**Product**
An AC servo motor with built-in position feedback, for ball screws, feeders and small robot axes. It runs from a separate amplifier.

**Who needs it**
- Machine builders and repair shops, who order single motors from a drives brand's web shop and distributors.
- Most fit it to an existing machine with existing cables.

**Performance**
- 300 W at 3000 rpm; 4000 rpm at most
- 0.95 N m rated, 2.9 N m peak
- 200 V amplifier: at most 2.2 A continuous, 6.5 A peak
- Shaft load: 176 N radial, 18 mm before the mounting face, with 147 N axial either way
- Motor bearings: 15,000 h at 3000 rpm under both loads
- Rotor balance: G2.5
- Feedback: 1000 lines a turn, index and commutation signals, 5 V differential

**Must fit**
- Flange 76 mm square, corners on a 100 mm circle; pilot 70 h7 x 3 mm; four 5.5 mm holes on a 90 mm circle, screws driven from behind
- Shaft 11 h6 x 25 mm, tip 30 mm before the face, 4 x 4 x 16 mm key, M4 thread in the end
- Existing plugs to MIL-DTL-5015: 14S-2 (four contacts) and 20-29 (seventeen)

**Limits**
- 175 mm behind the mounting face
- Both plugs on one side, connector tips within 85 mm of the shaft's axis; the other three sides within the flange's square
- 3 kg

**Environment**
- 0 to 40 °C, any attitude
- IP44 with plugs fitted

**Delivery and service**
- The key and the feedback's setting must survive parcel handling.
- Plugs must not fit wrongly; a miswired motor comes back as a return.
- The feedback unit can be changed without disturbing the motor's bearings.

**Business**
- 12,000 a year
- Middle price: cost matters, but a failed axis costs the customer more than the motor.

---

## What the shaft and the amplifier ask

The front bearing's centre lies 12.5 mm behind the mounting face and the rear one's 88 mm further on. The radial load sits 30.5 mm ahead of the front bearing, which carries 176 × 118.5/88 = 237 N; the rear one carries 61 N.

At 4000 rpm the back-EMF must stay below 200 V, yet rated torque may take only 2.2 A. These two limits bracket the number of turns.

## Slots and poles

| Option | For | Against |
|---|---|---|
| 12 slots, 8 poles | no net side pull | winding factor 0.866, 24 cogging steps a turn, 12 coils |
| **9 slots, 8 poles** | factor 0.945, 72 finer steps, 9 coils | a side pull that turns with the field |

I take nine slots, for smooth feed and fewer coils. The side pull is estimated at 60 N at rated and 170 N at peak current, and the bearings must carry it.

Each tooth has 55 turns of 0.56 mm wire, with three coils a phase. The torque constant is estimated at 0.55 N m/A warm, with 0.09 N m of drag:

- Rated current: (0.95 + 0.09)/0.55 = 1.9 A. With 45 turns it would be 2.3 A, over the limit.
- Back-EMF at 4000 rpm, cold: 0.59 × 419/√3 = 143 V between lines. With 80 turns it would be 208 V.
- Peak current is set at 5.7 A: 0.55 × 5.7 − 0.09 = 3.0 N m.

## A stator held by its fit alone

The stack is 50 mm long, of one hundred 0.5 mm sheets. It shrinks into the aluminium frame against a 1 mm shoulder. Heated by 80 K, the frame outgrows the steel by 68 × 11e-6 × 80 = 0.06 mm, so the fit is held between 0.07 and 0.18 mm.

The body could be built in three ways:

- **One casting with the flange:** 1.5° of draft over 92 mm leaves 2.4 mm a side to bore away.
- **Extruded frame with tie bolts:** taking off the rear bracket frees the front one too.
- **Extruded frame with four M4 x 16 screws at each end:** chosen. Opening one joint leaves the other closed.

Hollow corners let a key reach the mounting screws. Grooves on three sides add cooling surface; the fourth side stays flat for the power connector.

## Rotor and bearings

Eight NdFeB arcs are bonded to a ribbed core and wrapped in 0.3 mm of glass tape, which leaves a 0.5 mm running gap. At 4000 rpm each 10.6 g magnet pulls with 0.0106 × 0.0154 × 419² = 29 N, which is small for 490 mm² of bond. Brass rings at both ends stop the magnets and are drilled for balance.

A 6202 in front locates the shaft both ways. A shoulder and a keeper plate hold its outer ring; a circlip and a shaft shoulder hold the inner one. The 6001 behind slides under a 40 N wave washer, so the frame can grow. An O-ring in its seat keeps the turning side pull from making the ring creep.

The worst life case is an outward pull, which adds to the preload. The front bearing sees 237 + 30 = 267 N radial and 187 N axial. P = 0.56 × 267 + 1.74 × 187 = 475 N, and (7650/475)³ million turns is about 23,000 h.

The shaft's weakest section is the 10.7 mm relief behind its 11 mm end: 176 × 13 mm over 120 mm³ gives 19 MPa in bending. Tripled for the relief's sharp corner it is 57 MPa, against a bending fatigue strength of about 300 MPa for C45.

## Feedback that ignores the motor's play

On an 11 mm track radius, 1000 lines lie 69 µm apart. A disc straight on the motor shaft would move with the rear bearing's clearance and its seat play of at least 10 µm, a good part of a line. So the encoder has two 6801 bearings of its own and a hollow hub on the shaft's 8 mm stub.

A 0.3 mm spring plate stops the housing from turning but lets it follow the shaft. Its stiffer pair of arms gives at most 68 N/mm, so 0.022 mm of runout costs 1.5 N at most.

One M3 screw at 1.2 N m clamps the hub with about 2000 N. At friction 0.15 on a 2.75 mm mean radius it slips at 0.8 N m, far above what a light disc asks in a parcel.

## Two plugs on one side

An encoder receptacle on the rear end would add at least 1.2 + 2.5 + 17 mm to the length: 179 mm, over the limit. It goes on a box at the cover's side instead.

The power receptacle needs 7 mm behind its flange, but the frame's wall there is 5 mm, with the winding behind it. A hollow pedestal lifts it 21.9 mm and gives the leads room for a spare turn.

Three phase leads leave through a nylon bush; the earth lead has its own screw on the frame. The encoder's fourteen wires lie folded behind the main board, so the cover can be drawn off before they are unplugged.

## Pieces, materials and processes

| Pieces | Material | Process | What it asks of the shape |
|---|---|---|---|
| Frame | 6063-T6 | extruded, bored, drilled | one section all along |
| Brackets, cover, pedestal, encoder housing | A380 | die-cast; seats machined, pedestal only drilled | draft, cored cells, 0.5 mm stock on turned faces |
| Laminations | M400-50A | stamped, laser-welded into a pack | notches for the seams |
| End insulators | PBT-GF30 V0 | moulded | drafted walls |
| Holder ring | PBT-GF30 | moulded | straight pull |
| Slot liners | PET film | die-cut, folded | bends along the length |
| Slot wedges | phenolic laminate | sawn strip | constant section |
| Shaft | C45 | turned, seal track hardened, ground | reliefs at the shoulders |
| Rotor core | sintered steel | pressed, reamed | ribs along the press axis |
| Balance rings | brass C360 | turned | plain ring |
| Bearing keeper | S355 | stamped, countersunk | flat |
| Spring plate | 301 stainless | stamped, electropolished | flat, rounded slit ends |
| Encoder hub | 303 stainless | turned, slotted | seats cut in one chucking |
| Gaskets | NBR | die-cut | notched round cast lands |
| Rating plate | 1050-H14 | stamped | flat |
| Two boards | FR4 | etched, placed, soldered | joined by a pin stacker |

Bought parts include the bearings, 15 x 30 x 7 lip seal, O-rings, wave washers, circlips, magnets, wire, code disc, emitter, keyed receptacles and screws.

## Building it and opening it again

1. Weld the stack, fit liners and insulators, wind the teeth, add wedges and varnish.
2. Heat the frame to 180 °C and drop the stator in from the front.
3. Shrink rings and core onto the shaft; bond the magnets, wrap, magnetise and balance.
4. Screw the front bearing into the flange on the bench, then press it onto the rotor. The circlip and the seal follow through the seal's bore.
5. Guide the rotor in. The 28 mm rear bearing passes the 35 mm stator bore.
6. Fit the rear bracket, earth tag, pedestal and power receptacle.
7. Slide the encoder on. Hold the rotor at a pole with direct current, turn the hub by its slot until the commutation track switches, and tighten it. Slots in the spring plate trim about 4° each way.
8. Close the cover, fit the key and stretch a rubber band over it.

To change the encoder, take off the cover, the plug, the hub screw and the two screws that hold the spring plate to the rear bracket. The motor's bearings stay put, but the new encoder must be timed as in step 7.

## Check against the brief

| Target | Verdict |
|---|---|
| 0.95 and 2.9 N m, 300 W | calculated at 1.9 and 5.7 A; to be tested, with winding temperature at 40 °C |
| 4000 rpm on 200 V | 143 V back-EMF; to be tested under load |
| Shaft load, 15,000 h | met by calculation, 57 of about 300 MPa in the shaft and 23,000 h; grease and seal life to be tested |
| G2.5 | each rotor is corrected in two planes; to be tested |
| Feedback signals | disc and emitter are drawn; the photo receiver and line drivers aren't in the model yet and must be added to the boards; to be tested |
| Flange, shaft, plugs | met: 76 mm square, pilot 70 h7 x 3, four 5.5 mm holes on 90 mm; 11 h6 x 25 mm end, 4 x 4 x 16 mm key, M4; 14S-2 and 20-29 |
| 175 mm length | met, 158 mm |
| Both plugs on one side, 85 mm to connector tips | met, 76.4 mm |
| Other sides within the flange | met, frame and rear bracket are 76 mm square too |
| 3 kg | met, 2.6 kg |
| IP44, any attitude, 0 °C | sealed joints and greased bearings; to be tested, with a cold start |
| Key and setting in a parcel | band and clamped hub; to be tested |
| Plugs fit one way | met, both keyed and of different sizes; the contact order must still be matched to the existing cables' pin lists |
| Encoder change | met, with retiming |
| Middle price, 12,000 a year | not costed; tools and pieces must be priced at that volume |

Weak spots still open:

- The side pull of nine slots is only estimated; a field calculation must confirm it before release.
- The pedestal's screw holes break through the frame's wall and rely on thread sealant, which must be specified and proved in the IP44 test.
- The photo receiver's pinout must be checked against its data sheet before boards are ordered.
- There is no brake, so a vertical axis needs its own; the shop page and manual must say so.

design.py (build123d, millimetres) builds the pieces and their assembly, and ends with product, the parts list, where each made piece names the folder of its shop programs. Its other words: bodies: what moves as one, the first standing still; joins: how the copies of a body hold; joints: a tree, each at 0 in the pose drawn; cables: drawn only; order: each copy with the way it comes from, and how far; show: about six seconds of the product at work; stands: false if it is held, hung or bolted down; mounted: what a wall, door or bench holds; carries: the load of its use; yearly: how many are made in a year; spec: the ratings, loads, sizes and flows of such a product; drives: what moves each axis; tools: tool points with their payload; tolerances: datums, sizes and fits that matter, by piece. Part 1 of 2:

FILE: design.py
"""300 W, 3000 rpm AC servo motor with a 76 mm flange, optical encoder and two circular receptacles.

Round pieces are built about their own z axis, which runs from the shaft's tip toward the encoder; their +x is the receptacle side.
A name that ends in _X is a station along the motor, measured from the mounting face.
"""
import functools
import math

from build123d import *


# Housing outline
SIDE = 76
HALF = SIDE / 2
CORNER_D = 100
RECESS_R, RECESS_AT = 10, 49  # the hollow corners that let a key reach the mounting screws
PORT_SIDE, PORT_HIGH = 34, 21  # bracket screws, in the frame's four solid ribs
PORTS = [(sx * PORT_SIDE, sy * PORT_HIGH) for sx in (1, -1) for sy in (1, -1)]
CLEAR = {2: 2.2, 3: 3.4, 4: 4.5}  # clearance holes
PITCH = {2: 0.4, 2.5: 0.45, 3: 0.5, 4: 0.7}
STOCK = 0.5  # on the die castings' machined faces
DRAFT, CORE_DRAFT = 1.5, 3
LEAD_IN = 0.5
SPIGOT_PLAY = 0.03
PRESS_FIT = 0.03  # ground shaft in a reamed bore; core and balance rings go on hot
SHRINK_FIT = 0.09  # still tight when the aluminium frame is hot
SHEET_LIMITS, FRAME_LIMITS = [-0.01, 0.08], [-0.01, 0.01]  # under and over, on the sheets' rim and the frame's bore: 0.07 to 0.18 tight; the blanking die starts small and wears larger
IT6 = {11: 0.011, 35: 0.016}  # ISO 286, by diameter
BEARING_FIT, SEAT_PLAY = 0.005, 0.01  # k5 on the shaft, H6 in the flange; the rear ring keeps this play at least, and slides
KEY_FIT = 0.02  # P9
BOND_PLAY = 0.025  # for retaining compound, which spares thin bearing rings a press
SLIP_FIT = 0.02
ORING_CORD, ORING_GROOVE_W, ORING_GROOVE_DEEP = 1.5, 2, 1.15
GASKET_T, GASKET_GAP = 1.5, 1.2  # cast lands under the screws set the gap: 20% squeeze
LAND_FROM, GASKET_NOTCH = 1.2, 1.8  # how far a land, and the gasket's notch round it, reach inward past the screw's axis

# Bearings: bore, outside, width
FRONT_BEARING = (15, 35, 11)  # 6202, sealed, clearance C3
REAR_BEARING = (12, 28, 8)  # 6001, sealed, clearance C3
ENCODER_BEARING = (12, 21, 5)  # 6801
FRONT_BEARING_X = 7
FRONT_SHOULDER_X = FRONT_BEARING_X + FRONT_BEARING[2]
SEAL_OD, SEAL_W, SEAL_DEEP, SEAL_FIT = 30, 7, 7.3, 0.2  # DIN 3760 AS 15 x 30 x 7, with its rubber jacket oversize
CLIP_T, CLIP_SLOT = 1, 1.1  # DIN 471
SHAFT_CLIP_GROOVE, HUB_CLIP_GROOVE = 14.3, 11.5
# Wave washers: outside, bore, thickness, fitted height
REAR_WAVE = (27.6, 21, 0.3, 1.4)  # 2.5 high when free, 40 N as fitted
ENCODER_WAVE = (20.6, 17.2, 0.25, 1.2)  # 1.8 high when free, 20 N as fitted: it pushes the two outer rings apart, back to back

# Flange bracket; mounting face: pilot 70 h7, four holes on PCD 90
FLANGE_T, EAR_T = 10, 7.5
PILOT_D, PILOT_H = 70 - 0.015, 3  # the middle of h7
MOUNT_PCD, MOUNT_D = 90, 5.5
POCKET_W, POCKET_DEEP = 8.5, 5.7
FACE_RECESS = (19, 31, 0.5)  # inner and outer radius, floor
FLANGE_CELLS = (21, 31, 4.5)  # cored cells between the ribs: inner and outer radius, floor
RIB_T = 2.5
EAR_CORE_SPAN, EAR_CORE_WALL, EAR_CORE_DEEP = (13.5, 27.2), 1.9, 4.5  # pockets in the mounting face, at the root of each ear
NECK_D = 25
FRONT_GROOVE_X = 13.5
KEEPER_D, KEEPER_BORE, KEEPER_T, KEEPER_PCD = 56, 30, 3.04, 43
SUNK_HEAD_D, KEEPER_SINK_D = 6.72, 6.8  # ISO 10642 M3: the heads centre the keeper, and lie flush 3 mm from the coil ends
KEEPER_TAP, KEEPER_GAP = 7.5, 0.25  # the ring stands proud of its boss, so the keeper clamps the narrowest bearing too; 0.35 N m a screw, with thread lock
FLANGE_END_X = FRONT_SHOULDER_X - KEEPER_GAP

# Frame
FRAME_X, FRAME_L = FLANGE_T, 92
FRAME_HOLE = 65  # as extruded
STATOR_D, REAR_SPIGOT_D = 68, 66
GROOVE_PITCH, GROOVE_W = 5.25, 3.2
GROOVE_DEEP = (0.9, 1.2, 1.8, 2.4, 2.6)  # from the middle of a face outward
GROOVED_FACES = {90: 9, 180: 7, 270: 9}  # the receptacle side is flat
EXTRUDED_R = 0.4
PORT_TAP = 12.5
LEAD_HOLE_X, LEAD_HOLE_D = 91.5, 8
BUSH_BORE, BUSH_L, BUSH_HEAD_D, BUSH_HEAD_T = 6, 5.5, 9.5, 1  # keeps the leads off the hole's edges
EARTH_X, EARTH_HIGH, EARTH_TURN = 84.5, -8, -133

# Rear bracket
REAR_X, REAR_T, REAR_SPIGOT_L = FRAME_X + FRAME_L, 7, 5.5
REAR_BEARING_X = REAR_X - REAR_SPIGOT_L
REAR_FLOOR = REAR_BEARING[2] + REAR_WAVE[3] - REAR_SPIGOT_L
CREEP_GROOVE = (REAR_BEARING[2] - ORING_GROOVE_W) / 2 - REAR_SPIGOT_L  # an O-ring keeps the sliding outer ring from creeping under the rotor's turning side pull
CREEP_GROOVE_D = 30.6  # 13% squeeze: greased, it drags with about 15 N, which the wave washer overcomes
REAR_CELLS = (17.5, 29, 4)
REAR_HOLE_D = 13
REAR_GROOVE = -3.5
COVER_PILOT_D, COVER_PILOT_H, COVER_PILOT_BORE = 44, 4, 37.6
COVER_GROOVE = REAR_T + 1
COVER_SCREW, COVER_NEAR_SCREW, COVER_TAP = 19.5, (-21.5, 18.3), 6  # the two screws beside the box stand wider, so the cover fits one way only
COVER_SCREWS = [(x, side * y) for x, y in ((COVER_SCREW, COVER_SCREW), COVER_NEAR_SCREW) for side in (1, -1)]
ANCHOR_R, ANCHOR_TAP = 18.3, 5.5  # screws of the encoder's spring plate
ANCHORS = [(0, ANCHOR_R), (0, -ANCHOR_R)]

# Encoder cover
COVER_X, COVER_L, COVER_D, COVER_EDGE_R = REAR_X + REAR_T, 49, 47, 3.5
COVER_DRAFT, COVER_END_T = 0.75, 2.5
COVER_BASE_D, COVER_BASE_T, COVER_EAR_W = 52, 4.5, 8.4
COVER_SEAT_DEEP = 4.5
BOX_W, BOX_FROM, BOX_TOP, BOX_FLOOR, BOX_ROOM = 41, 7.5, 51, 26.5, 34
BOX_MID = BOX_FROM + BOX_W / 2
BOX_EDGE_R = 2.5  # the two edges that face the rear bracket
CHANNEL_R = 3.2  # lets the driver pass between cup and box
BOX_TAP = 6

# Receptacles: flange, hole pitch and thread to MIL-DTL-5015, then barrel length, rear shell, its length; the coupling threads are plain and unlisted
POWER = (30.2, 23, 22.2, 14, 19, 4)  # shell 14S, 7/8-20
SIGNAL = (38.1, 29.4, 31.8, 17, 25.4, 6)  # shell 20, 1 1/4-18
RECEPTACLE_T, RECEPTACLE_R, CUP_L = 2.5, 3.5, 3
PEDESTAL_X, PEDESTAL_H, PEDESTAL_BASE, PEDESTAL_R, PEDESTAL_ROOM, PEDESTAL_DRAFT = 83.5, 19.5, 33.5, 4.5, 26, 3
PEDESTAL_Y = HALF + GASKET_GAP
POWER_Y = PEDESTAL_Y + PEDESTAL_H + GASKET_GAP
SIGNAL_Y = BOX_TOP + GASKET_GAP
PLATE_X, PLATE_L, PLATE_W, PLATE_T, PLATE_R = 40, 36, 24, 0.3, 2  # rating plate

# Stator: nine slots, three neighbouring coils a phase with the middle one wound the other way, in star
STACK_X, SHEETS, SHEET_T = 32, 100, 0.5
STACK_L = SHEETS * SHEET_T
SLOTS = 9
SLOT_ANGLE = 360 / SLOTS
STATOR_BORE, TOOTH_W, SLOT_MOUTH, SLOT_SHOULDER, SLOT_CENTRE = 35, 6.5, 2.2, 18.9, 25  # the last is the centre of the round floor
NOTCH_R, NOTCHES = 1, 3  # the pack's three weld seams lie in these, below the shrink fit
# Creepage from the winding to the stack, 2.5 at least: 2.75 round the liner's ends, 2.9 round its lips, which the wedge laps
LINER_T, LINER_OVER, LINER_GAP, LINER_FOLD_R = 0.25, 2.5, 2.6, 0.25  # film, overhang at each end, gap between the lips, their inner radius
LINER_L = STACK_L + 2 * LINER_OVER
WEDGE_W, WEDGE_CREST = 6, 1
CAP_H, CAP_BORE, CAP_D, CAP_WALL, FENCE_ANGLE = 8, 35.4, 63.6, 1.2, 26
CROWN_R = 0.8  # the insulator's teeth back the liner's overhang, and rise past it with this radius for the wire to bend over
CAP_T = LINER_OVER + CROWN_R
COIL_FROM, COIL_TO, COIL_GAP = 20, 27.6, 1.6  # the gap is the winding needle's lane
END_BUILD = (3, 4.5)  # how thick the turns lie over the tooth's ends, at its tip and at its root

# Rotor
CORE_BORE, CORE_D, CORE_L = 15, 28, STACK_L + 0.2
POLE_RIB_W, POLE_RIB_H = 1.1, 0.8  # ribs between the magnets hold each within a quarter of a degree
BALANCE_D, BALANCE_T, BALANCE_EDGE = 33, 4, 0.3  # a ring at each end stops the magnets; drilled as each rotor needs, to G2.5 in two planes, and drawn without these holes
BALANCE_BORE = CORE_BORE - 0.01  # reamed under size: brass grows more than the shaft, and stays tight when the rotor is hot
POLES, MAGNET_T, MAGNET_ANGLE, GLUE_LINE = 8, 2.65, 40, 0.05
MAGNET_R = CORE_D / 2 + GLUE_LINE + MAGNET_T
WRAP_T = 0.3  # leaves a running gap of 0.5

# Shaft; its end is 11 h6 x 25 with a key to DIN 6885
SHAFT_D, SHAFT_OUT, SHAFT_END_L, SHAFT_TAP = 11, 30, 25, 10
END_PLAY = 0.005  # the middle of h6
SHOULDER_D, REAR_SHOULDER_D = 20, 14
RELIEF_W, RELIEF_DEEP = 1.3, 0.15  # the wheel runs out here at each ground shoulder
STUB_D, STUB_FROM_X, STUB_END_X, STUB_TAP = 8, 106, 123, 8
KEY_W, KEY_L, KEYWAY_DEEP, KEY_X = 4, 16, 2.5, -18
KEYWAY_W, KEYWAY_L = KEY_W - KEY_FIT, KEY_L + 0.2
SHAFT_TURN = -45  # where the key stands
BAND_X, BAND_W, BAND_T = -20, 4.5, 1.2

# Encoder: 1000 lines, index and three commutation tracks
SPRING_X, SPRING_T, SPRING_BORE, SPRING_EAR_R, SPRING_EAR_W = COVER_X + COVER_PILOT_H, 0.3, 14, 20.8, 9
ARM_W, ARM_SLIT, ARM_ROOT = 0.8, 1.2, 8.5  # two crossed pairs of flexure arms, stiff along their length only; the slits end this far past the axis
SPRING_EYE_D, SPRING_FOOT_FROM, SPRING_TAB_W = 5.4, 15, 3.5  # 25 and 60 N/mm across the axis, so 1.4 N at the hub's 0.022 runout; 280 N m/rad against turning
SPRING_SLOT = (5.2, 2.8)  # turns the encoder 4 degrees each way, to trim the commutation
HOUSING_X = SPRING_X + SPRING_T
ENCODER_D = 39
HOUSING_BOSS_D, HOUSING_NOSE, HOUSING_T, HOUSING_NECK_D, HOUSING_NECK_L, HOUSING_RIM_H = 25.6, 2, 3, 18, 2, 1.5
BEARING_PITCH = ENCODER_BEARING[2] + ENCODER_WAVE[3]
HOUSING_SEAT = HOUSING_NOSE + BEARING_PITCH + ENCODER_BEARING[2]
HOUSING_H = HOUSING_SEAT + HOUSING_NECK_L
DECK_H, DECK_BORE = 1, 23  # the detector board stands this far off the housing, on two pads where it has no copper
HOUSING_FLATS = (-15, 19)  # 1.7 clear of the header's joints, and the gate's flat
LUG_R, LUG_ANGLE, LUG_D, LUG_TAP = 14, -30, 4.4, 4.5
SCALLOP_R, SCALLOP_W = 3, 8.6  # clears screw and driver at both ends of the setting
POST_R, POST_ANGLE, POST_D = 16.8, 52, 4.8
POSTS = [(sx * POST_R * math.cos(math.radians(POST_ANGLE)), sy * POST_R * math.sin(math.radians(POST_ANGLE))) for sx in (1, -1) for sy in (1, -1)]
DETECTOR_X, DETECTOR_T, DETECTOR_BORE, DETECTOR_ANGLE = HOUSING_X + HOUSING_H + DECK_H, 1, 14, 62
HOLDER_H, HOLDER_BORE, HOLDER_WALL = 11, 28.6, 1.2
TRACK_R = 11
LED_D, LED_FLANGE_D, LED_FLANGE_T, LED_L = 4.7, 5.4, 0.5, 5.5  # TO-46 can with a lens
LED_TAB_W, LED_TAB_R, LED_TAB_ANGLE = 1, 3.8, -45  # the can's index tab, beside the anode's lead
LED_SEAT, LED_TUBE_D, LED_TUBE_L, LED_TAB_PLAY = 1.5, 7.8, 4.5, 0.2
BOARD_X, BOARD_T, BOARD_BORE = DETECTOR_X + HOLDER_H, 1.6, 10
DISC_X, DISC_D, DISC_BORE, DISC_T = DETECTOR_X + 2.5, 26, 9, 1  # 0.6 above the receiver, close enough for lines of 69 microns
HUB_X, HUB_SHOULDER_D, HUB_SHOULDER_L, HUB_WEB, HUB_RECESS_D = 112.3, 14.5, 1.5, 3.5, 6
HUB_END_X = BOARD_X + BOARD_T - 1  # the hub ends inside the main board's bore, so the harness behind the board can't rub on it
HUB_SLOT_W, HUB_SLOT_DEEP = 2.4, 1.5  # a hollow key in this slot turns the hub to any angle on the stub, and holds it while its screw is tightened
HEADER_AT, HEADER_PITCH, HEADER_PINS, HEADER_HOLE = -17.2, 1.27, 8, 0.65
HEADER = [(HEADER_AT, (k - (HEADER_PINS - 1) / 2) * HEADER_PITCH) for k in range(HEADER_PINS)]
LED_LEADS = [(-TRACK_R, 1.27), (-TRACK_R, -1.27)]
LED_HOLE, LED_LEAD_D = 0.7, 0.48
SOCKET_AT, SOCKET_WAYS, SOCKET_PITCH = 12.3, 14, 1
SOCKET = (4.3, 16, 2.9)  # deep, wide, high
PLUG = (5, 15, 2)
PLUG_IN = 3

# Screws and washers: thread: head diameter, head height
PAN_HEAD = {2: (4, 1.6), 2.5: (5, 2.1), 3: (5.6, 2.4), 4: (8, 3.1)}
M4_WASHER, M3_WASHER, M25_WASHER, M2_WASHER = (7.6, 4.1, 0.9), (5.6, 3.1, 1), (5.1, 2.6, 0.6), (4.4, 2.1, 0.5)
TAG_T, TAG_BEND, TAG_EYE, TAG_ANGLE = 0.3, 4.5, 6, 45


def tan(angle):
    return math.tan(math.radians(angle))


def polar(radius, angle):
    return radius * math.cos(math.radians(angle)), radius * math.sin(math.radians(angle))


def turned(point, angle):
    v = Vector(*point).rotate(Axis.Z, angle)
    return v.X, v.Y


def square(pitch):
    return [(sx * pitch / 2, sy * pitch / 2) for sx in (1, -1) for sy in (1, -1)]


def up(z):
    return Plane.XY.offset(z)


def down(z):
    return Plane(origin=(0, 0, z), x_dir=(1, 0, 0), z_dir=(0, 0, -1))


def outline(corners, plane=Plane.XY):
    """A closed sketch through corners (u, v), or (u, v, radius) where a corner is rounded."""
    with BuildSketch(plane) as sketch:
        with BuildLine():
            Polyline(*[c[:2] for c in corners], close=True)
        make_face()
        for u, v, *radius in corners:
            if radius:
                fillet(sketch.vertices().sort_by_distance((u, v, 0))[0], radius[0])
    return sketch.sketch


def half_section(corners):
    """The sketch of a round piece, from corners (radius, z)."""
    return outline(corners, Plane.XZ)


def drafted(sketch, height, angle, plane=Plane.XY):
    """A sketch raised from a plane, its sides leaning in by the draft angle."""
    solids = []
    for face in sketch.faces():
        with BuildPart() as body:
            extrude(face, height, dir=(0, 0, 1))
            draft([f for f in body.faces() if abs(f.normal_at().Z) < 0.01], Plane.XY, angle)
        solids.append(plane * body.solid())
    return solids


def floor_edges(builder, z, within=math.inf):
    """The edges that lie level at this height, within a radius of the axis."""
    ends = lambda e: (e @ 0, e @ 0.5, e @ 1)
    return [e for e in builder.edges() if all(abs(p.Z - z) < 0.01 and math.hypot(p.X, p.Y) < within for p in ends(e))]


def tap_drill(thread):
    return round(thread - PITCH[thread], 2)


def drill_depth(thread, depth):
    """A blind hole is drilled three pitches deeper than its thread."""
    return depth + 3 * PITCH[thread]


def tapped_hole(thread, depth):
    """A blind tapped hole that runs down from z = 0, with the drill's point."""
    core, deep = tap_drill(thread) / 2, drill_depth(thread, depth)
    with BuildPart() as hole:
        revolve(half_section([(0, 0), (thread / 2, 0), (thread / 2, -depth), (core, -depth), (core, -deep), (0, -deep - core / tan(59))]), Axis.Z)
    return hole.part


def oring_groove(spigot_d, z):
    """Corners of an O-ring groove in a spigot, with z rising."""
    r, floor = (spigot_d - SPIGOT_PLAY) / 2, spigot_d / 2 - ORING_GROOVE_DEEP
    return [(r, z), (floor, z), (floor, z + ORING_GROOVE_W), (r, z + ORING_GROOVE_W)]


def cells(inner, outer, ribs, first_rib, bosses):
    """The cored cells of a bracket, between bearing boss, spigot, ribs and screw bosses (x, y, radius)."""
    with BuildSketch() as sketch:
        Circle(outer)
        Circle(inner, mode=Mode.SUBTRACT)
        with PolarLocations((inner + outer) / 2, ribs, first_rib):
            Rectangle(outer, RIB_T, mode=Mode.SUBTRACT)
        for x, y, radius in bosses:
            with Locations((x, y)):
                Circle(radius, mode=Mode.SUBTRACT)
        fillet(sketch.vertices(), 1.6)
    return sketch.sketch


def clover(width, pitch, boss_r, corner_r):
    """A square opening that passes round four screw bosses."""
    with BuildSketch() as sketch:
        Rectangle(width, width)
        with Locations(square(pitch)):
            Circle(boss_r, mode=Mode.SUBTRACT)
        with Locations(square(pitch + 2 * boss_r)):
            Rectangle(2 * boss_r, 2 * boss_r, mode=Mode.SUBTRACT)
        fillet([v for v in sketch.vertices() if max(abs(v.X), abs(v.Y)) > width / 2 - 0.01], corner_r)
    return sketch.sketch


def lands(width, pitch, corner_r, plane):
    """Four raised corners of a gasket's seat, on which the screws clamp metal to metal."""
    with BuildSketch() as sketch:
        RectangleRounded(width, width, corner_r)
        Rectangle(width, pitch - 2 * LAND_FROM, mode=Mode.SUBTRACT)
        Rectangle(pitch - 2 * LAND_FROM, width, mode=Mode.SUBTRACT)
        fillet([v for v in sketch.vertices() if min(abs(v.X), abs(v.Y)) < pitch / 2 - LAND_FROM + 0.01], 0.6)
    return drafted(sketch.sketch, GASKET_GAP, 5, plane)


def housing_outline(corner_r, grooves=False):
    """The square with hollow corners that frame and rear bracket share."""
    with BuildSketch() as sketch:
        Rectangle(SIDE, SIDE)
        with PolarLocations(RECESS_AT, 4, 45):
            Circle(RECESS_R, mode=Mode.SUBTRACT)
        fillet(sketch.vertices(), corner_r)
        if grooves:
            plain = [Vector(v) for v in sketch.vertices()]
            for angle, count in GROOVED_FACES.items():
                for k in range(-(count // 2), count // 2 + 1):
                    with Locations(turned((HALF, k * GROOVE_PITCH), angle)):
                        Rectangle(2 * GROOVE_DEEP[abs(k)], GROOVE_W, rotation=angle, mode=Mode.SUBTRACT)
            fillet([v for v in sketch.vertices() if all((Vector(v) - p).length > 0.01 for p in plain)], EXTRUDED_R)
    return sketch.sketch


# ---------------------------------------------------------------- housing

KEEPER_SCREWS = [polar(KEEPER_PCD / 2, a) for a in (0, 120, 240)]
MOUNT_HOLES = [polar(MOUNT_PCD / 2, a) for a in (45, 135, 225, 315)]
FRONT_SPIGOT_R, REAR_SPIGOT_R, COVER_PILOT_R = ((d - SPIGOT_PLAY) / 2 for d in (STATOR_D, REAR_SPIGOT_D, COVER_PILOT_D))
SEAL_FLOOR, FRONT_SEAT_R = SEAL_DEEP - PILOT_H, (FRONT_BEARING[1] + SEAT_PLAY) / 2


def corner_recesses():
    """What the core half takes out of the flange's corners, behind its ears."""
    with BuildPart() as recesses:
        with Locations(up(EAR_T)), PolarLocations(RECESS_AT, 4, 45):
            Cone(RECESS_R - 0.2, RECESS_R + 0.1, FLANGE_T - EAR_T + 1, align=(Align.CENTER, Align.CENTER, Align.MIN))
        fillet(recesses.edges().group_by(Axis.Z)[0], 0.8)
    return recesses.part


@functools.cache
def flange_casting():
    front, back, top = -PILOT_H - STOCK, FLANGE_T + STOCK, FLANGE_END_X + STOCK
    with BuildPart() as casting:
        with BuildSketch(mode=Mode.PRIVATE) as plate:
            Rectangle(SIDE, SIDE)
            Circle(CORNER_D / 2, mode=Mode.INTERSECT)
            fillet(plate.vertices(), 1.5)
        add(drafted(plate.sketch, back + STOCK, DRAFT, down(back)))
        add(corner_recesses(), mode=Mode.SUBTRACT)
        # pilot and spigot
        revolve(half_section([(0, front), (PILOT_D / 2 + 0.25, front), (PILOT_D / 2 + 0.35, -STOCK), (PILOT_D / 2 + 0.35, back),
                              (STATOR_D / 2 + 0.6, back, 0.6), (STATOR_D / 2 + 0.35, top), (0, top)]), Axis.Z)
        with BuildSketch(mode=Mode.PRIVATE) as ear_cores:
            Rectangle(2 * EAR_CORE_SPAN[1], SIDE - 2 * EAR_CORE_WALL)
            Rectangle(2 * EAR_CORE_SPAN[0], SIDE, mode=Mode.SUBTRACT)
            Circle(PILOT_D / 2 + 0.7, mode=Mode.SUBTRACT)
            fillet(ear_cores.vertices(), 1.2)
        add(drafted(ear_cores.sketch, EAR_CORE_DEEP + STOCK, 4.5, up(-STOCK)), mode=Mode.SUBTRACT)
        fillet(floor_edges(casting, EAR_CORE_DEEP), 0.6)
        # pockets for the heads of the bracket screws, open to the sides
        with BuildSketch(mode=Mode.PRIVATE) as pockets:
            with Locations([(x + math.copysign(POCKET_W / 2, x), y) for x, y in PORTS]):
                SlotCenterToCenter(POCKET_W, POCKET_W + 0.5)
        add(drafted(pockets.sketch, POCKET_DEEP + STOCK, 2, up(-STOCK)), mode=Mode.SUBTRACT)
        # ring recess in the pilot
        inner, outer, floor = FACE_RECESS
        revolve(half_section([(inner, front), (inner + 0.4, floor, 1), (outer - 0.4, floor, 1), (outer, front)]), Axis.Z, mode=Mode.SUBTRACT)
        # cells between six ribs
        inner, outer, floor = FLANGE_CELLS
        add(drafted(cells(inner, outer, 6, 0, [(x, y, 3.8) for x, y in KEEPER_SCREWS]), top - floor, 2.5, down(top)), mode=Mode.SUBTRACT)
        fillet(floor_edges(casting, floor), 0.8)
        # cored bores
        seal, neck, seat = SEAL_OD / 2 - 0.35, NECK_D / 2 - 0.35, FRONT_BEARING[1] / 2 - 0.3
        revolve(half_section([(0, front), (seal, front), (seal - 0.4, SEAL_FLOOR - STOCK, 0.8), (neck - 0.3, SEAL_FLOOR - STOCK), (neck, FRONT_BEARING_X + STOCK),
                              (seat - 0.5, FRONT_BEARING_X + STOCK, 0.8), (seat, top), (0, top)]), Axis.Z, mode=Mode.SUBTRACT)
    return casting.part


def make_flange_bracket():
    far, top, seat = CORNER_D, FLANGE_END_X, FRONT_SEAT_R
    with BuildPart() as flange:
        add(flange_casting())
        # turned all round: seal bore, pilot, mounting face, joint face, spigot, bearing seat
        revolve(half_section([
            (SEAL_OD / 2 + 0.3, -PILOT_H), (PILOT_D / 2 - LEAD_IN, -PILOT_H), (PILOT_D / 2, LEAD_IN - PILOT_H), (PILOT_D / 2, 0), (far, 0), (far, FLANGE_T),
            (FRONT_SPIGOT_R, FLANGE_T), *oring_groove(STATOR_D, FRONT_GROOVE_X), (FRONT_SPIGOT_R, top - 1), (FRONT_SPIGOT_R - LEAD_IN, top),
            (seat + LEAD_IN, top), (seat, top - LEAD_IN), (seat, FRONT_BEARING_X), (NECK_D / 2, FRONT_BEARING_X), (NECK_D / 2, SEAL_FLOOR),
            (SEAL_OD / 2, SEAL_FLOOR), (SEAL_OD / 2, 0.8 - PILOT_H)]), Axis.Z, mode=Mode.INTERSECT)
        with Locations(MOUNT_HOLES):
            Hole(MOUNT_D / 2)
        with Locations(PORTS):
            Hole(CLEAR[4] / 2)
        with Locations(up(top)), Locations(KEEPER_SCREWS):
            add(tapped_hole(3, KEEPER_TAP), mode=Mode.SUBTRACT)
    return flange.part


FRAME_BORE = [(STATOR_D / 2 + LEAD_IN, 0), (STATOR_D / 2, 1.2), (STATOR_D / 2, STACK_X + STACK_L - FRAME_X), (REAR_SPIGOT_D / 2, STACK_X + STACK_L - FRAME_X),
              (REAR_SPIGOT_D / 2, FRAME_L - 1.2), (REAR_SPIGOT_D / 2 + LEAD_IN, FRAME_L)]
SIDE_TAPS = [(y, PEDESTAL_X - FRAME_X + z) for y, z in square(POWER[1])] + [(EARTH_HIGH, EARTH_X - FRAME_X)]
SIDE_DEEP = 9


def make_frame():
    with BuildPart() as frame:
        extrude(housing_outline(0.6, grooves=True), FRAME_L)
        revolve(half_section([(0, 0), *FRAME_BORE, (0, FRAME_L)]), Axis.Z, mode=Mode.SUBTRACT)
        with Locations(down(0), up(FRAME_L)), Locations(PORTS):
            add(tapped_hole(4, PORT_TAP), mode=Mode.SUBTRACT)
        # under the pedestal: its four screws, the earth screw and the way for the leads
        with Locations(Plane.YZ.offset(HALF)):
            with Locations(SIDE_TAPS):
                Hole(3 / 2, SIDE_DEEP)
            with Locations((0, LEAD_HOLE_X - FRAME_X)):
                CounterSinkHole(LEAD_HOLE_D / 2, LEAD_HOLE_D / 2 + LEAD_IN, SIDE_DEEP, 90)
    return frame.part


@functools.cache
def rear_casting():
    front, top = -REAR_SPIGOT_L, REAR_T + COVER_PILOT_H + STOCK
    with BuildPart() as casting:
        add(drafted(housing_outline(1.4), REAR_T + STOCK, DRAFT, up(-STOCK)))
        fillet(casting.edges().group_by(Axis.Z)[-1], 0.9)
        # spigot, and the pilot for the cover
        revolve(half_section([(0, front), (REAR_SPIGOT_D / 2 + 0.35, front), (REAR_SPIGOT_D / 2 + 0.55, -STOCK, 0.6), (REAR_SPIGOT_D / 2 + 1.5, -STOCK),
                              (COVER_PILOT_D / 2 + 1.5, REAR_T), (COVER_PILOT_D / 2 + 0.5, REAR_T, 0.6), (COVER_PILOT_D / 2 + 0.3, top), (0, top)]), Axis.Z)
        # the pilot is a ring, with two pads for the encoder's spring plate
        with BuildSketch(mode=Mode.PRIVATE) as recess:
            Circle(COVER_PILOT_BORE / 2)
            with Locations(ANCHORS):
                Circle(2.8, mode=Mode.SUBTRACT)
            fillet([v for v in recess.vertices() if abs(v.Y) > 1], 1.6)
        add(drafted(recess.sketch, top - REAR_T, 4.5, down(top)), mode=Mode.SUBTRACT)
        fillet(floor_edges(casting, REAR_T, COVER_PILOT_BORE / 2), 0.8)
        # cells between four ribs
        inner, outer, floor = REAR_CELLS
        bosses = [(x, y, 3.4) for x, y in COVER_SCREWS] + [(x, y, 2.8) for x, y in ANCHORS]
        add(drafted(cells(inner, outer, 4, 45, bosses), floor - front, CORE_DRAFT, up(front)), mode=Mode.SUBTRACT)
        fillet(floor_edges(casting, floor), 0.8)
        # cored bores
        seat, hole = REAR_BEARING[1] / 2 - 0.3, REAR_HOLE_D / 2 - 0.3
        revolve(half_section([(0, front), (seat, front), (seat - 0.45, REAR_FLOOR - STOCK, 0.8), (hole, REAR_FLOOR - STOCK), (hole - 0.3, REAR_T), (0, REAR_T)]), Axis.Z, mode=Mode.SUBTRACT)
    return casting.part


REAR_SEAT_R = (REAR_BEARING[1] + SEAT_PLAY) / 2  # the outer ring slides here


def make_rear_bracket():
    far, front, top = CORNER_D, -REAR_SPIGOT_L, REAR_T + COVER_PILOT_H
    with BuildPart() as bracket:
        add(rear_casting())
        # turned all round: bearing seat, spigot, joint face, pilot
        revolve(half_section([
            (REAR_SEAT_R + LEAD_IN, front), (REAR_SPIGOT_R - LEAD_IN, front), (REAR_SPIGOT_R, front + 1), *oring_groove(REAR_SPIGOT_D, REAR_GROOVE), (REAR_SPIGOT_R, 0),
            (far, 0), (far, REAR_T), (COVER_PILOT_R, REAR_T), *oring_groove(COVER_PILOT_D, COVER_GROOVE), (COVER_PILOT_R, top - 0.3), (COVER_PILOT_R - 0.3, top),
            (REAR_HOLE_D / 2, top), (REAR_HOLE_D / 2, REAR_FLOOR), (REAR_SEAT_R, REAR_FLOOR), (REAR_SEAT_R, front + LEAD_IN)]), Axis.Z, mode=Mode.INTERSECT)
        with Locations(up(CREEP_GROOVE + ORING_GROOVE_W / 2)):
            Cylinder(CREEP_GROOVE_D / 2, ORING_GROOVE_W, mode=Mode.SUBTRACT)
        with Locations(PORTS):
            Hole(CLEAR[4] / 2)
        with Locations(up(REAR_T)), Locations(COVER_SCREWS):
            add(tapped_hole(3, COVER_TAP), mode=Mode.SUBTRACT)
        with Locations(up(top)), Locations(ANCHORS):
            add(tapped_hole(2.5, ANCHOR_TAP), mode=Mode.SUBTRACT)
    return bracket.part


BOX_SEAT = Plane(origin=(BOX_TOP, 0, BOX_MID), x_dir=(0, 1, 0), z_dir=(1, 0, 0))


def box_face(x):
    """Looks into the cover's box from the receptacle's side."""
    return Plane(origin=(x, 0, BOX_MID), x_dir=(0, 1, 0), z_dir=(-1, 0, 0))


def cover_room():
    """The inside of the cover's cup."""
    mouth, deep = COVER_PILOT_D / 2 - 0.35, COVER_L - COVER_END_T
    with BuildPart() as room:
        revolve(half_section([(0, -STOCK), (mouth, -STOCK), (mouth - (deep + STOCK) * tan(DRAFT), deep, 1), (0, deep)]), Axis.Z)
    return room.part


def box_room():
    """The inside of the cover's box, and the passage from it into the cup."""
    with BuildPart() as room:
        add(drafted(clover(BOX_ROOM, SIGNAL[1], 3, 1.8), BOX_TOP - BOX_FLOOR, 2, box_face(BOX_TOP)))
        fillet(room.edges().group_by(Axis.X)[0], 0.8)
        with BuildSketch(mode=Mode.PRIVATE) as passage:
            RectangleRounded(25, 29, 8)
        add(drafted(passage.sketch, BOX_FLOOR / 2, 2.5, box_face(BOX_FLOOR)))
    return room.part


BOX_ROOT_W = BOX_W + 0.7  # at the parting, where the draft begins


def under_box():
    """The open space between the box and the rear bracket; it also rounds the box's two edges on that side."""
    side = BOX_ROOT_W / 2 - (BOX_FROM + BOX_EDGE_R + STOCK) * tan(COVER_DRAFT)
    with BuildPart() as space:
        extrude(outline([(BOX_FLOOR - 0.3, -STOCK), (BOX_FLOOR, BOX_FROM, 1.5), (BOX_TOP + 5, BOX_FROM), (BOX_TOP + 5, -STOCK)], Plane.XZ), BOX_W, both=True)
        with BuildSketch(Plane.YZ.offset(BOX_FLOOR + 1.5)):
            with Locations((0, BOX_FROM)):
                Rectangle(2 * BOX_W, BOX_EDGE_R - 0.2, align=(Align.CENTER, Align.MIN))
                RectangleRounded(2 * side, BOX_W, BOX_EDGE_R, align=(Align.CENTER, Align.MIN), mode=Mode.SUBTRACT)
        extrude(amount=BOX_TOP + 3.5 - BOX_FLOOR)
    return space.part


@functools.cache
def cover_casting():
    mouth_r = COVER_D / 2 + (COVER_L + STOCK) * tan(COVER_DRAFT)
    with BuildPart() as casting:
        # box and neck, with a channel on each side
        with BuildSketch(mode=Mode.PRIVATE) as box:
            Rectangle(BOX_TOP + 3, 2 * (COVER_SCREW - CHANNEL_R), align=(Align.MIN, Align.CENTER))
            with Locations((COVER_SCREW, 0)):
                Rectangle(BOX_TOP + 3 - COVER_SCREW, BOX_ROOT_W, align=(Align.MIN, Align.CENTER))
            with Locations([(COVER_SCREW, s * COVER_SCREW) for s in (1, -1)]):
                Circle(CHANNEL_R, mode=Mode.SUBTRACT)
            with Locations([(COVER_SCREW, s * (COVER_SCREW + CHANNEL_R)) for s in (1, -1)]):
                Rectangle(2 * CHANNEL_R, 2 * CHANNEL_R, mode=Mode.SUBTRACT)
            fillet([v for v in box.vertices() if abs(v.Y) > BOX_W / 2 and v.X < BOX_TOP], 1.2)
        add(drafted(box.sketch, BOX_FROM + BOX_W + STOCK, COVER_DRAFT, up(-STOCK)))
        split(bisect_by=Plane.YZ.offset(BOX_TOP), keep=Keep.BOTTOM)
        add(lands(SIGNAL[0], SIGNAL[1], RECEPTACLE_R, BOX_SEAT))
        add(under_box(), mode=Mode.SUBTRACT)
        # cup
        revolve(half_section([(0, -STOCK), (mouth_r, -STOCK), (COVER_D / 2, COVER_L, COVER_EDGE_R), (0, COVER_L)]), Axis.Z)
        # base ring with four ears
        with BuildSketch(mode=Mode.PRIVATE) as base:
            for x, y in COVER_SCREWS:
                SlotCenterPoint((x / 2, y / 2), (x, y), COVER_EAR_W)
            Circle(COVER_BASE_D / 2)
            fillet([v for v in base.vertices() if abs(math.hypot(v.X, v.Y) - COVER_BASE_D / 2) < 0.01 and min(abs(v.X), abs(v.Y)) > 1], 1.2)
        add(drafted(base.sketch, COVER_BASE_T + STOCK, CORE_DRAFT, up(-STOCK)))
        add(cover_room(), mode=Mode.SUBTRACT)
        add(box_room(), mode=Mode.SUBTRACT)
    return casting.part


def make_encoder_cover():
    seat = COVER_PILOT_D / 2
    with BuildPart() as cover:
        add(cover_casting())
        split(bisect_by=Plane.XY, keep=Keep.TOP)
        revolve(half_section([(0, 0), (seat + 0.8 * tan(30), 0), (seat, 0.8), (seat, COVER_SEAT_DEEP), (0, COVER_SEAT_DEEP)]), Axis.Z, mode=Mode.SUBTRACT)
        with Locations(COVER_SCREWS):
            Hole(CLEAR[3] / 2, 2 * COVER_BASE_T)
        with Locations(BOX_SEAT.offset(GASKET_GAP)), Locations(square(SIGNAL[1])):
            add(tapped_hole(3, BOX_TAP), mode=Mode.SUBTRACT)
    return cover.part


@functools.cache
def pedestal_casting():
    with BuildPart() as casting:
        with BuildSketch():
            RectangleRounded(PEDESTAL_BASE, PEDESTAL_BASE, PEDESTAL_R)
        extrude(amount=PEDESTAL_H, taper=PEDESTAL_DRAFT)
        add(drafted(clover(PEDESTAL_ROOM, POWER[1], 3, 1.8), PEDESTAL_H, 2.2), mode=Mode.SUBTRACT)
        add(lands(PEDESTAL_BASE - 1, POWER[1], PEDESTAL_R - 0.5, down(0)))
        add(lands(POWER[0], POWER[1], RECEPTACLE_R, up(PEDESTAL_H)))
    return casting.part


def make_power_pedestal():
    with BuildPart() as pedestal:
        add(pedestal_casting())
        with Locations(square(POWER[1])):
            Hole(CLEAR[3] / 2)
    return pedestal.part


def gasket(width, pitch, opening):
    """A square gasket whose corners are notched round the lands."""
    with BuildPart() as sheet:
        with BuildSketch() as sketch:
            Rectangle(width, width)
            with Locations(square(pitch - 2 * GASKET_NOTCH + width)):
                RectangleRounded(width, width, GASKET_NOTCH, mode=Mode.SUBTRACT)
            fillet([v for v in sketch.vertices() if max(abs(v.X), abs(v.Y)) > width / 2 - 0.01], 0.8)
            add(opening, mode=Mode.SUBTRACT)
        extrude(amount=GASKET_T)
    return sheet.part


def make_pedestal_gasket():
    return gasket(PEDESTAL_BASE, POWER[1], clover(PEDESTAL_ROOM, POWER[1], GASKET_NOTCH + 3.1, 0.8))


def make_power_gasket():
    return gasket(POWER[0], POWER[1], Circle(POWER[4] / 2 + 0.5))


def make_encoder_gasket():
    return gasket(SIGNAL[0], SIGNAL[1], Circle(SIGNAL[4] / 2 + 0.5))


def make_rating_plate():
    with BuildPart() as plate:
        with BuildSketch():
            RectangleRounded(PLATE_L, PLATE_W, PLATE_R)
        extrude(amount=PLATE_T)
    return plate.part


def make_bearing_keeper():
    with BuildPart() as keeper:
        with BuildSketch():
            Circle(KEEPER_D / 2)
            Circle(KEEPER_BORE / 2, mode=Mode.SUBTRACT)
        extrude(amount=KEEPER_T)
        with Locations(up(KEEPER_T)), Locations(KEEPER_SCREWS):
            CounterSinkHole(CLEAR[3] / 2, KEEPER_SINK_D / 2, counter_sink_angle=90)
    return keeper.part


# ---------------------------------------------------------------- stator

def along_tooth(depth, across):
    """The place on a tooth's side, this far across from its middle, that lies at depth along the slot's middle line."""
    half = math.radians(SLOT_ANGLE / 2)
    return (depth - across * math.sin(half)) / math.cos(half)


SLOT_TANGENT, SLOT_R = polar(SLOT_CENTRE, SLOT_ANGLE / 2)[0], polar(SLOT_CENTRE, SLOT_ANGLE / 2)[1] - TOOTH_W / 2


def slot_side(along, inset=0):
    """A point on the side of a slot that lies about +x. A tooth stands half a slot pitch to each side."""
    return turned((along, -TOOTH_W / 2 - inset), SLOT_ANGLE / 2)


def slot_corner(inset=0):
    """Where a slot's side meets the back of the tooth's tip."""
    return slot_side(along_tooth(SLOT_SHOULDER + inset, TOOTH_W / 2 + inset), inset)


def pear(front, inset=0):
    """A slot with straight sides and a round floor; front lists the corners of one half, from the mouth to the side."""
    half = [*front, slot_side(SLOT_TANGENT, inset)]
    other = [(x, -y) for x, y in half[::-1]]
    with BuildSketch() as sketch:
        with BuildLine():
            Polyline(*half[::-1], *other[::-1])
            ThreePointArc(other[0], (SLOT_CENTRE + SLOT_R - inset, 0), half[-1])
        make_face()
    return sketch.sketch


def shouldered_slot(mouth, corner_r, inset=0):
    """A slot with its two shoulders, and the mouth between them."""
    corner = slot_corner(inset)
    with BuildSketch() as slot:
        add(pear([(STATOR_BORE / 2 - 1, mouth / 2), (corner[0], mouth / 2), corner], inset))
        fillet([v for v in slot.vertices() if abs(abs(v.Y) - corner[1]) < 0.01], corner_r)
    return slot.sketch


def open_slot(inset=0):
    """A slot whose sides run straight on into the bore."""
    return pear([slot_side(STATOR_BORE / 2 - 2, inset)], inset)


def all_slots(slot):
    with BuildSketch() as sketch:
        with PolarLocations(0, SLOTS, SLOT_ANGLE / 2):
            add(slot)
    return sketch.sketch


def slots():
    return all_slots(shouldered_slot(SLOT_MOUTH, 0.3))


def make_stator_lamination():
    with BuildPart() as sheet:
        with BuildSketch():
            Circle((STATOR_D + SHRINK_FIT) / 2)
            Circle(STATOR_BORE / 2, mode=Mode.SUBTRACT)
            add(slots(), mode=Mode.SUBTRACT)
            with PolarLocations(STATOR_D / 2, NOTCHES, 2 * SLOT_ANGLE):
                Circle(NOTCH_R, mode=Mode.SUBTRACT)
        extrude(amount=SHEET_T)
    return sheet.part


def insulator_crown():
    """The insulator's teeth and yoke, rounded where the wire bends over them."""
    inner, outer = CAP_BORE / 2 + CAP_WALL / 2, CAP_D / 2 - CAP_WALL / 3
    with BuildPart() as crown:
        with BuildSketch():
            Circle(outer)
            Circle(inner, mode=Mode.SUBTRACT)
            add(all_slots(open_slot()), mode=Mode.SUBTRACT)
        extrude(amount=CAP_T)
        fillet([e for e in floor_edges(crown, CAP_T, outer - 0.1) if math.hypot((e @ 0.5).X, (e @ 0.5).Y) > inner + 0.1], CROWN_R)
    return crown.part


def make_end_insulator():
    inner, foot, outer, lean = CAP_BORE / 2, CAP_BORE / 2 + CAP_WALL - 0.1, CAP_D / 2, CAP_H * tan(0.7)
    with BuildPart() as cap:
        # a fence at each tooth tip, and a wall round the outside, keep the coil ends in place
        revolve(half_section([(inner, 0), (outer, 0), (outer - lean, CAP_H), (outer - CAP_WALL + lean, CAP_H), (outer - CAP_WALL, LINER_OVER),
                              (foot, LINER_OVER), (foot - lean, CAP_H), (inner + lean, CAP_H)]), Axis.Z)
        with BuildSketch(down(CAP_H)):
            with PolarLocations(inner, SLOTS, SLOT_ANGLE / 2):
                Rectangle(6, 2 * inner * tan((SLOT_ANGLE - FENCE_ANGLE) / 2))
        extrude(amount=CAP_H - LINER_OVER, taper=1, mode=Mode.SUBTRACT)
        extrude(slots(), CAP_H, mode=Mode.SUBTRACT)
        add(insulator_crown())
    return cap.part


def make_slot_liner():
    with BuildPart() as liner:
        with BuildSketch():
            add(shouldered_slot(LINER_GAP, LINER_FOLD_R + LINER_T))
            add(shouldered_slot(LINER_GAP, LINER_FOLD_R, LINER_T), mode=Mode.SUBTRACT)
        extrude(amount=LINER_L)
    return liner.part


def wedge_section():
    """A bevelled strip: its back lies on the liner's lips, its bevels on the two coils."""
    half = [(SLOT_SHOULDER + LINER_T, WEDGE_W / 2)] + [(along_tooth(COIL_FROM, y), y) for y in (WEDGE_W / 2, WEDGE_CREST / 2)]
    return [(x, -y) for x, y in half] + half[::-1]


def make_slot_wedge():
    with BuildPart() as wedge:
        extrude(outline(wedge_section()), LINER_L, dir=(0, 0, 1))
    return wedge.part


def coil_width(radius):
    """Across the tooth, from one needle's lane to the next."""
    return 2 * radius * tan(SLOT_ANGLE / 2) - COIL_GAP


def end_build(radius):
    return END_BUILD[0] + (END_BUILD[1] - END_BUILD[0]) * (radius - COIL_FROM) / (COIL_TO - COIL_FROM)


def lined_tooth():
    """What a coil is wound on: a tooth with its liners and both insulators."""
    with BuildPart() as tooth:
        with BuildSketch():
            with Locations(((COIL_FROM + COIL_TO) / 2, 0)):
                Rectangle(COIL_TO - COIL_FROM + 2, 2 * SLOT_CENTRE * tan(SLOT_ANGLE / 2))
            Polygon((0, 0), polar(STATOR_D, -SLOT_ANGLE / 2), polar(STATOR_D, SLOT_ANGLE / 2), align=None, mode=Mode.INTERSECT)
            with PolarLocations(0, 2, -SLOT_ANGLE / 2, 2 * SLOT_ANGLE):
                add(open_slot(LINER_T), mode=Mode.SUBTRACT)
        extrude(amount=STACK_L / 2 + CAP_T, both=True)
        fillet([e for e in tooth.edges() if COIL_FROM < (e @ 0.5).X < COIL_TO and abs((e @ 0.5).Z) > STACK_L / 2], CROWN_R)
    return tooth.part


def make_coil():
    with BuildPart() as coil:
        for radius in (COIL_FROM, COIL_TO):
            with BuildSketch(Plane.YZ.offset(radius)):
                RectangleRounded(coil_width(radius), STACK_L + 2 * (CAP_T + end_build(radius)), end_build(radius) + CROWN_R)
        loft(ruled=True)
        add(lined_tooth(), mode=Mode.SUBTRACT)
    return coil.part


# ---------------------------------------------------------------- rotor

END_R, FRONT_R, CORE_R, REAR_R, STUB_R = (d / 2 for d in (SHAFT_D - END_PLAY, FRONT_BEARING[0] + BEARING_FIT, CORE_BORE + PRESS_FIT, REAR_BEARING[0] + BEARING_FIT, STUB_D - SLIP_FIT))
STEP_X, CORE_X, CORE_END_X = SHAFT_END_L - SHAFT_OUT, STACK_X - BALANCE_T, STACK_X + STACK_L + BALANCE_T + 2
SHAFT_STEPS = [(END_R - LEAD_IN, -SHAFT_OUT), (END_R, LEAD_IN - SHAFT_OUT), (END_R, STEP_X), (FRONT_R - 0.95, STEP_X), (FRONT_R, STEP_X + 2.2), (FRONT_R, FRONT_SHOULDER_X),
               (SHOULDER_D / 2, FRONT_SHOULDER_X), (SHOULDER_D / 2, CORE_X), (CORE_R, CORE_X), (CORE_R, CORE_END_X - 1.5), (REAR_SHOULDER_D / 2, CORE_END_X),
               (REAR_SHOULDER_D / 2, REAR_BEARING_X), (REAR_R, REAR_BEARING_X), (REAR_R, STUB_FROM_X - 1), (REAR_R - LEAD_IN, STUB_FROM_X), (STUB_R, STUB_FROM_X),
               (STUB_R, STUB_END_X - LEAD_IN), (STUB_R - LEAD_IN, STUB_END_X)]
# floor's radius, from, to
SHAFT_RELIEFS = ([(r - RELIEF_DEEP, x - RELIEF_W, x) for r, x in ((END_R, STEP_X), (FRONT_R, FRONT_SHOULDER_X))]
                 + [(r - RELIEF_DEEP, x, x + RELIEF_W) for r, x in ((CORE_R, CORE_X), (REAR_R, REAR_BEARING_X), (STUB_R, STUB_FROM_X))])
SHAFT_GROOVE = (SHAFT_CLIP_GROOVE / 2, FRONT_BEARING_X - CLIP_SLOT, FRONT_BEARING_X)
SHAFT_CENTRES = (5, 4)  # 60 degree centres at the two tapped ends


def make_shaft():
    with BuildPart() as shaft:
        revolve(half_section([(0, -SHAFT_OUT), *SHAFT_STEPS, (0, STUB_END_X)]), Axis.Z)
        for floor, start, stop in SHAFT_RELIEFS + [SHAFT_GROOVE]:
            revolve(half_section([(floor, start), (floor + 1, start), (floor + 1, stop), (floor, stop)]), Axis.Z, mode=Mode.SUBTRACT)
        for end, thread, depth, centre in ((down(-SHAFT_OUT), 4, SHAFT_TAP, SHAFT_CENTRES[0]), (up(STUB_END_X), 3, STUB_TAP, SHAFT_CENTRES[1])):
            with Locations(end):
                add(tapped_hole(thread, depth), mode=Mode.SUBTRACT)
                Cone(0, centre / 2, centre / 2 / tan(30), align=(Align.CENTER, Align.CENTER, Align.MAX), mode=Mode.SUBTRACT)
        with BuildSketch(Plane.YZ.offset(SHAFT_D / 2 - KEYWAY_DEEP)):
            with Locations((0, KEY_X)):
                SlotOverall(KEYWAY_L, KEYWAY_W, rotation=90)
        extrude(amount=KEYWAY_DEEP, mode=Mode.SUBTRACT)
    return shaft.part


def core_outline():
    """A round back iron with a low rib between each two magnets."""
    with BuildSketch() as sketch:
        Circle(CORE_D / 2)
        with PolarLocations(CORE_D / 2, POLES, 180 / POLES):
            Rectangle(2 * POLE_RIB_H, POLE_RIB_W)
        fillet(sketch.vertices(), 0.25)
    return sketch.sketch


def make_rotor_core():
    bore = CORE_BORE / 2
    with BuildPart() as core:
        extrude(core_outline(), CORE_L)
        revolve(half_section([(0, 0), (bore + LEAD_IN, 0), (bore, LEAD_IN), (bore, CORE_L - LEAD_IN), (bore + LEAD_IN, CORE_L), (0, CORE_L)]), Axis.Z, mode=Mode.SUBTRACT)
    return core.part


def make_balance_ring():
    with BuildPart() as ring:
        with BuildSketch():
            Circle(BALANCE_D / 2)
            Circle(BALANCE_BORE / 2, mode=Mode.SUBTRACT)
        extrude(amount=BALANCE_T)
        chamfer(ring.edges().filter_by(GeomType.CIRCLE), BALANCE_EDGE)
    return ring.part


def make_magnet():
    inner = CORE_D / 2 + GLUE_LINE
    with BuildPart() as magnet:
        with BuildSketch():
            Circle(MAGNET_R)
            Circle(inner, mode=Mode.SUBTRACT)
            Polygon((0, 0), polar(CORE_D, -MAGNET_ANGLE / 2), polar(CORE_D, MAGNET_ANGLE / 2), align=None, mode=Mode.INTERSECT)
        extrude(amount=STACK_L)
        chamfer(magnet.edges().filter_by(Axis.Z), 0.3)
    return magnet.part


def make_magnet_wrap():
    with BuildPart() as wrap:
        with BuildSketch():
            Circle(MAGNET_R + WRAP_T)
            Circle(MAGNET_R, mode=Mode.SUBTRACT)
        extrude(amount=STACK_L)
    return wrap.part


# ---------------------------------------------------------------- encoder

LUGS = [polar(LUG_R, LUG_ANGLE + a) for a in (0, 180)]


def spring_plate_outline():
    """A floating middle with two corners. From each, one arm runs along y to a lug of the housing and one along x to an anchor on the bracket:
    the first pair gives along x, the second along y, both along the axis, and together they hold the housing against turning."""
    arm_at, lug_y = LUGS[0]
    inner, outer, ear = arm_at - ARM_W / 2, arm_at + ARM_W / 2, SPRING_EAR_W / 2
    middle, tab, r = inner - ARM_SLIT, SPRING_TAB_W - ear, 0.5
    lug_arm = [(middle, -middle, middle - r), (middle, ARM_ROOT, r), (inner, ARM_ROOT, r), (inner, lug_y), (outer, lug_y), (outer, outer, 2.5)]
    foot = [(tab, outer, 1), (tab, SPRING_FOOT_FROM, 1), (ear, SPRING_FOOT_FROM, 1.5), (ear, SPRING_EAR_R, 3), (-ear, SPRING_EAR_R, 3), (-ear, inner, 1)]
    half = lug_arm + foot + [(ARM_ROOT, inner, r), (ARM_ROOT, middle, r)]
    with BuildSketch() as sketch:
        add(outline(half + [(-x, -y, *radius) for x, y, *radius in half]))
        with Locations(LUGS):
            Circle(SPRING_EYE_D / 2)
        fillet([v for v in sketch.vertices() if abs(abs(v.X) - arm_at) < ARM_W and v.X * v.Y < 0], r)
    return sketch.sketch


def make_spring_plate():
    with BuildPart() as plate:
        with BuildSketch():
            add(spring_plate_outline())
            Circle(SPRING_BORE / 2, mode=Mode.SUBTRACT)
            with Locations(LUGS):
                Circle(CLEAR[2] / 2, mode=Mode.SUBTRACT)
            with Locations(ANCHORS):
                SlotOverall(*SPRING_SLOT, mode=Mode.SUBTRACT)
        extrude(amount=SPRING_T)
    return plate.part


def encoder_outline():
    """The encoder's round outline, with two scallops that let the driver reach the spring plate's screws."""
    with BuildSketch() as sketch:
        Circle(ENCODER_D / 2)
        with Locations([(x, y + math.copysign(SCALLOP_R, y)) for x, y in ANCHORS]):
            RectangleRounded(SCALLOP_W, 4 * SCALLOP_R, SCALLOP_R, mode=Mode.SUBTRACT)
    return sketch.sketch

def detector_sector(margin=0):
    """The sector on the side away from the receptacles in which the detector board lies."""
    angle = 180 - DETECTOR_ANGLE - margin
    return outline([(0, 0), polar(ENCODER_D, angle), (-ENCODER_D, ENCODER_D), (-ENCODER_D, -ENCODER_D), polar(ENCODER_D, -angle)])


@functools.cache
def housing_casting():
    web = HOUSING_H - HOUSING_T
    with BuildPart() as casting:
        with BuildSketch(mode=Mode.PRIVATE) as plate:
            add(encoder_outline())
            with Locations((sum(HOUSING_FLATS) / 2, 0)):
                Rectangle(HOUSING_FLATS[1] - HOUSING_FLATS[0], ENCODER_D + 1, mode=Mode.INTERSECT)
        add(drafted(plate.sketch, HOUSING_T, DRAFT, down(HOUSING_H)))
        revolve(half_section([(0, HOUSING_NOSE), (HOUSING_BOSS_D / 2, HOUSING_NOSE), (HOUSING_BOSS_D / 2 + 0.3, web, 0.8), (HOUSING_BOSS_D / 2 + 1.5, web), (HOUSING_BOSS_D / 2 + 1.5, HOUSING_H), (0, HOUSING_H)]), Axis.Z)
        # two lugs stand out beyond the boss and carry the spring plate
        with Locations(LUGS):
            Cone(LUG_D / 2, LUG_D / 2 + 0.3, web, align=(Align.CENTER, Align.CENTER, Align.MIN))
        # a deck carries the holder ring; under the detector board only the two screws' pads are left of it
        with BuildSketch(up(HOUSING_H)):
            Circle(ANCHOR_R - SCALLOP_R - 0.2)
            Circle(DECK_BORE / 2, mode=Mode.SUBTRACT)
            add(detector_sector(3), mode=Mode.SUBTRACT)
            with Locations(POSTS):
                Circle(POST_D / 2 + 0.1)
        extrude(amount=DECK_H, taper=5)
        # a rim centres the holder ring
        rim = HOLDER_BORE / 2 - 0.15
        with BuildSketch(up(HOUSING_H + DECK_H)):
            Circle(rim)
            Circle(rim - 1.8, mode=Mode.SUBTRACT)
            add(detector_sector(6), mode=Mode.SUBTRACT)
        extrude(amount=HOUSING_RIM_H, taper=5)
        # cored bore
        seat, neck = ENCODER_BEARING[1] / 2 - 0.3, HOUSING_NECK_D / 2 - 0.3
        revolve(half_section([(0, 0), (seat + 0.1, 0), (seat - 0.5, HOUSING_SEAT - STOCK, 0.6), (neck, HOUSING_SEAT - STOCK), (neck - 0.25, HOUSING_H), (0, HOUSING_H)]), Axis.Z, mode=Mode.SUBTRACT)
    return casting.part


HOUSING_SEAT_R = (ENCODER_BEARING[1] + BOND_PLAY) / 2


def make_encoder_housing():
    seat = HOUSING_SEAT_R
    with BuildPart() as housing:
        add(housing_casting())
        revolve(half_section([(0, HOUSING_NOSE), (seat + 0.3, HOUSING_NOSE), (seat, HOUSING_NOSE + 0.3), (seat, HOUSING_SEAT), (HOUSING_NECK_D / 2, HOUSING_SEAT),
                              (HOUSING_NECK_D / 2, HOUSING_H), (0, HOUSING_H)]), Axis.Z, mode=Mode.SUBTRACT)
        with Locations(LUGS), Locations(down(0)):
            add(tapped_hole(2, LUG_TAP), mode=Mode.SUBTRACT)
        with Locations(POSTS):
            Hole(2 / 2)
    return housing.part


# stations on the hub, from its open end
HUB_CLIP, HUB_SHOULDER, HUB_FLOOR, HUB_DISC, HUB_L = (x - HUB_X for x in (HOUSING_X + HOUSING_NOSE - CLIP_T, HOUSING_X + HOUSING_SEAT, STUB_END_X, DISC_X, HUB_END_X))
HUB_R, HUB_PILOT_R = (ENCODER_BEARING[0] - BOND_PLAY) / 2, DISC_BORE / 2 - GLUE_LINE


def make_encoder_hub():
    groove, bore, screw = HUB_CLIP_GROOVE / 2, STUB_D / 2, CLEAR[3] / 2
    with BuildPart() as hub:
        revolve(half_section([
            (bore + 0.3, 0), (HUB_R - 0.3, 0), (HUB_R, 0.5), (HUB_R, HUB_CLIP), (groove, HUB_CLIP), (groove, HUB_CLIP + CLIP_SLOT), (HUB_R, HUB_CLIP + CLIP_SLOT),
            (HUB_R, HUB_SHOULDER), (HUB_SHOULDER_D / 2, HUB_SHOULDER), (HUB_SHOULDER_D / 2, HUB_SHOULDER + HUB_SHOULDER_L), (HUB_R, HUB_SHOULDER + HUB_SHOULDER_L),
            (HUB_R, HUB_DISC), (HUB_PILOT_R, HUB_DISC), (HUB_PILOT_R, HUB_L - 0.3), (HUB_PILOT_R - 0.3, HUB_L),
            (HUB_RECESS_D / 2, HUB_L), (HUB_RECESS_D / 2, HUB_FLOOR + HUB_WEB), (screw, HUB_FLOOR + HUB_WEB), (screw, HUB_FLOOR), (bore, HUB_FLOOR), (bore, 0.3)]), Axis.Z)
        with BuildSketch(down(HUB_L)):
            Rectangle(2 * HUB_R, HUB_SLOT_W)
        extrude(amount=HUB_SLOT_DEEP, mode=Mode.SUBTRACT)
    return hub.part


def make_code_disc():
    with BuildPart() as disc:
        with BuildSketch():
            Circle(DISC_D / 2)
            Circle(DISC_BORE / 2, mode=Mode.SUBTRACT)
        extrude(amount=DISC_T)
        chamfer(disc.edges().filter_by(GeomType.CIRCLE), 0.15)
    return disc.part


LED_TAB = Pos(-TRACK_R, 0) * Rot(0, 0, LED_TAB_ANGLE)


def tab_notch(wall=0):
    """The notch for the emitter's index tab, or the outline of a wall round it."""
    with BuildSketch() as sketch:
        with Locations(LED_TAB):
            RectangleRounded(LED_TAB_R + 2 * LED_TAB_PLAY + wall, LED_TAB_W + 2 * (LED_TAB_PLAY + wall), 0.2 + wall, align=(Align.MIN, Align.CENTER))
    return sketch.sketch
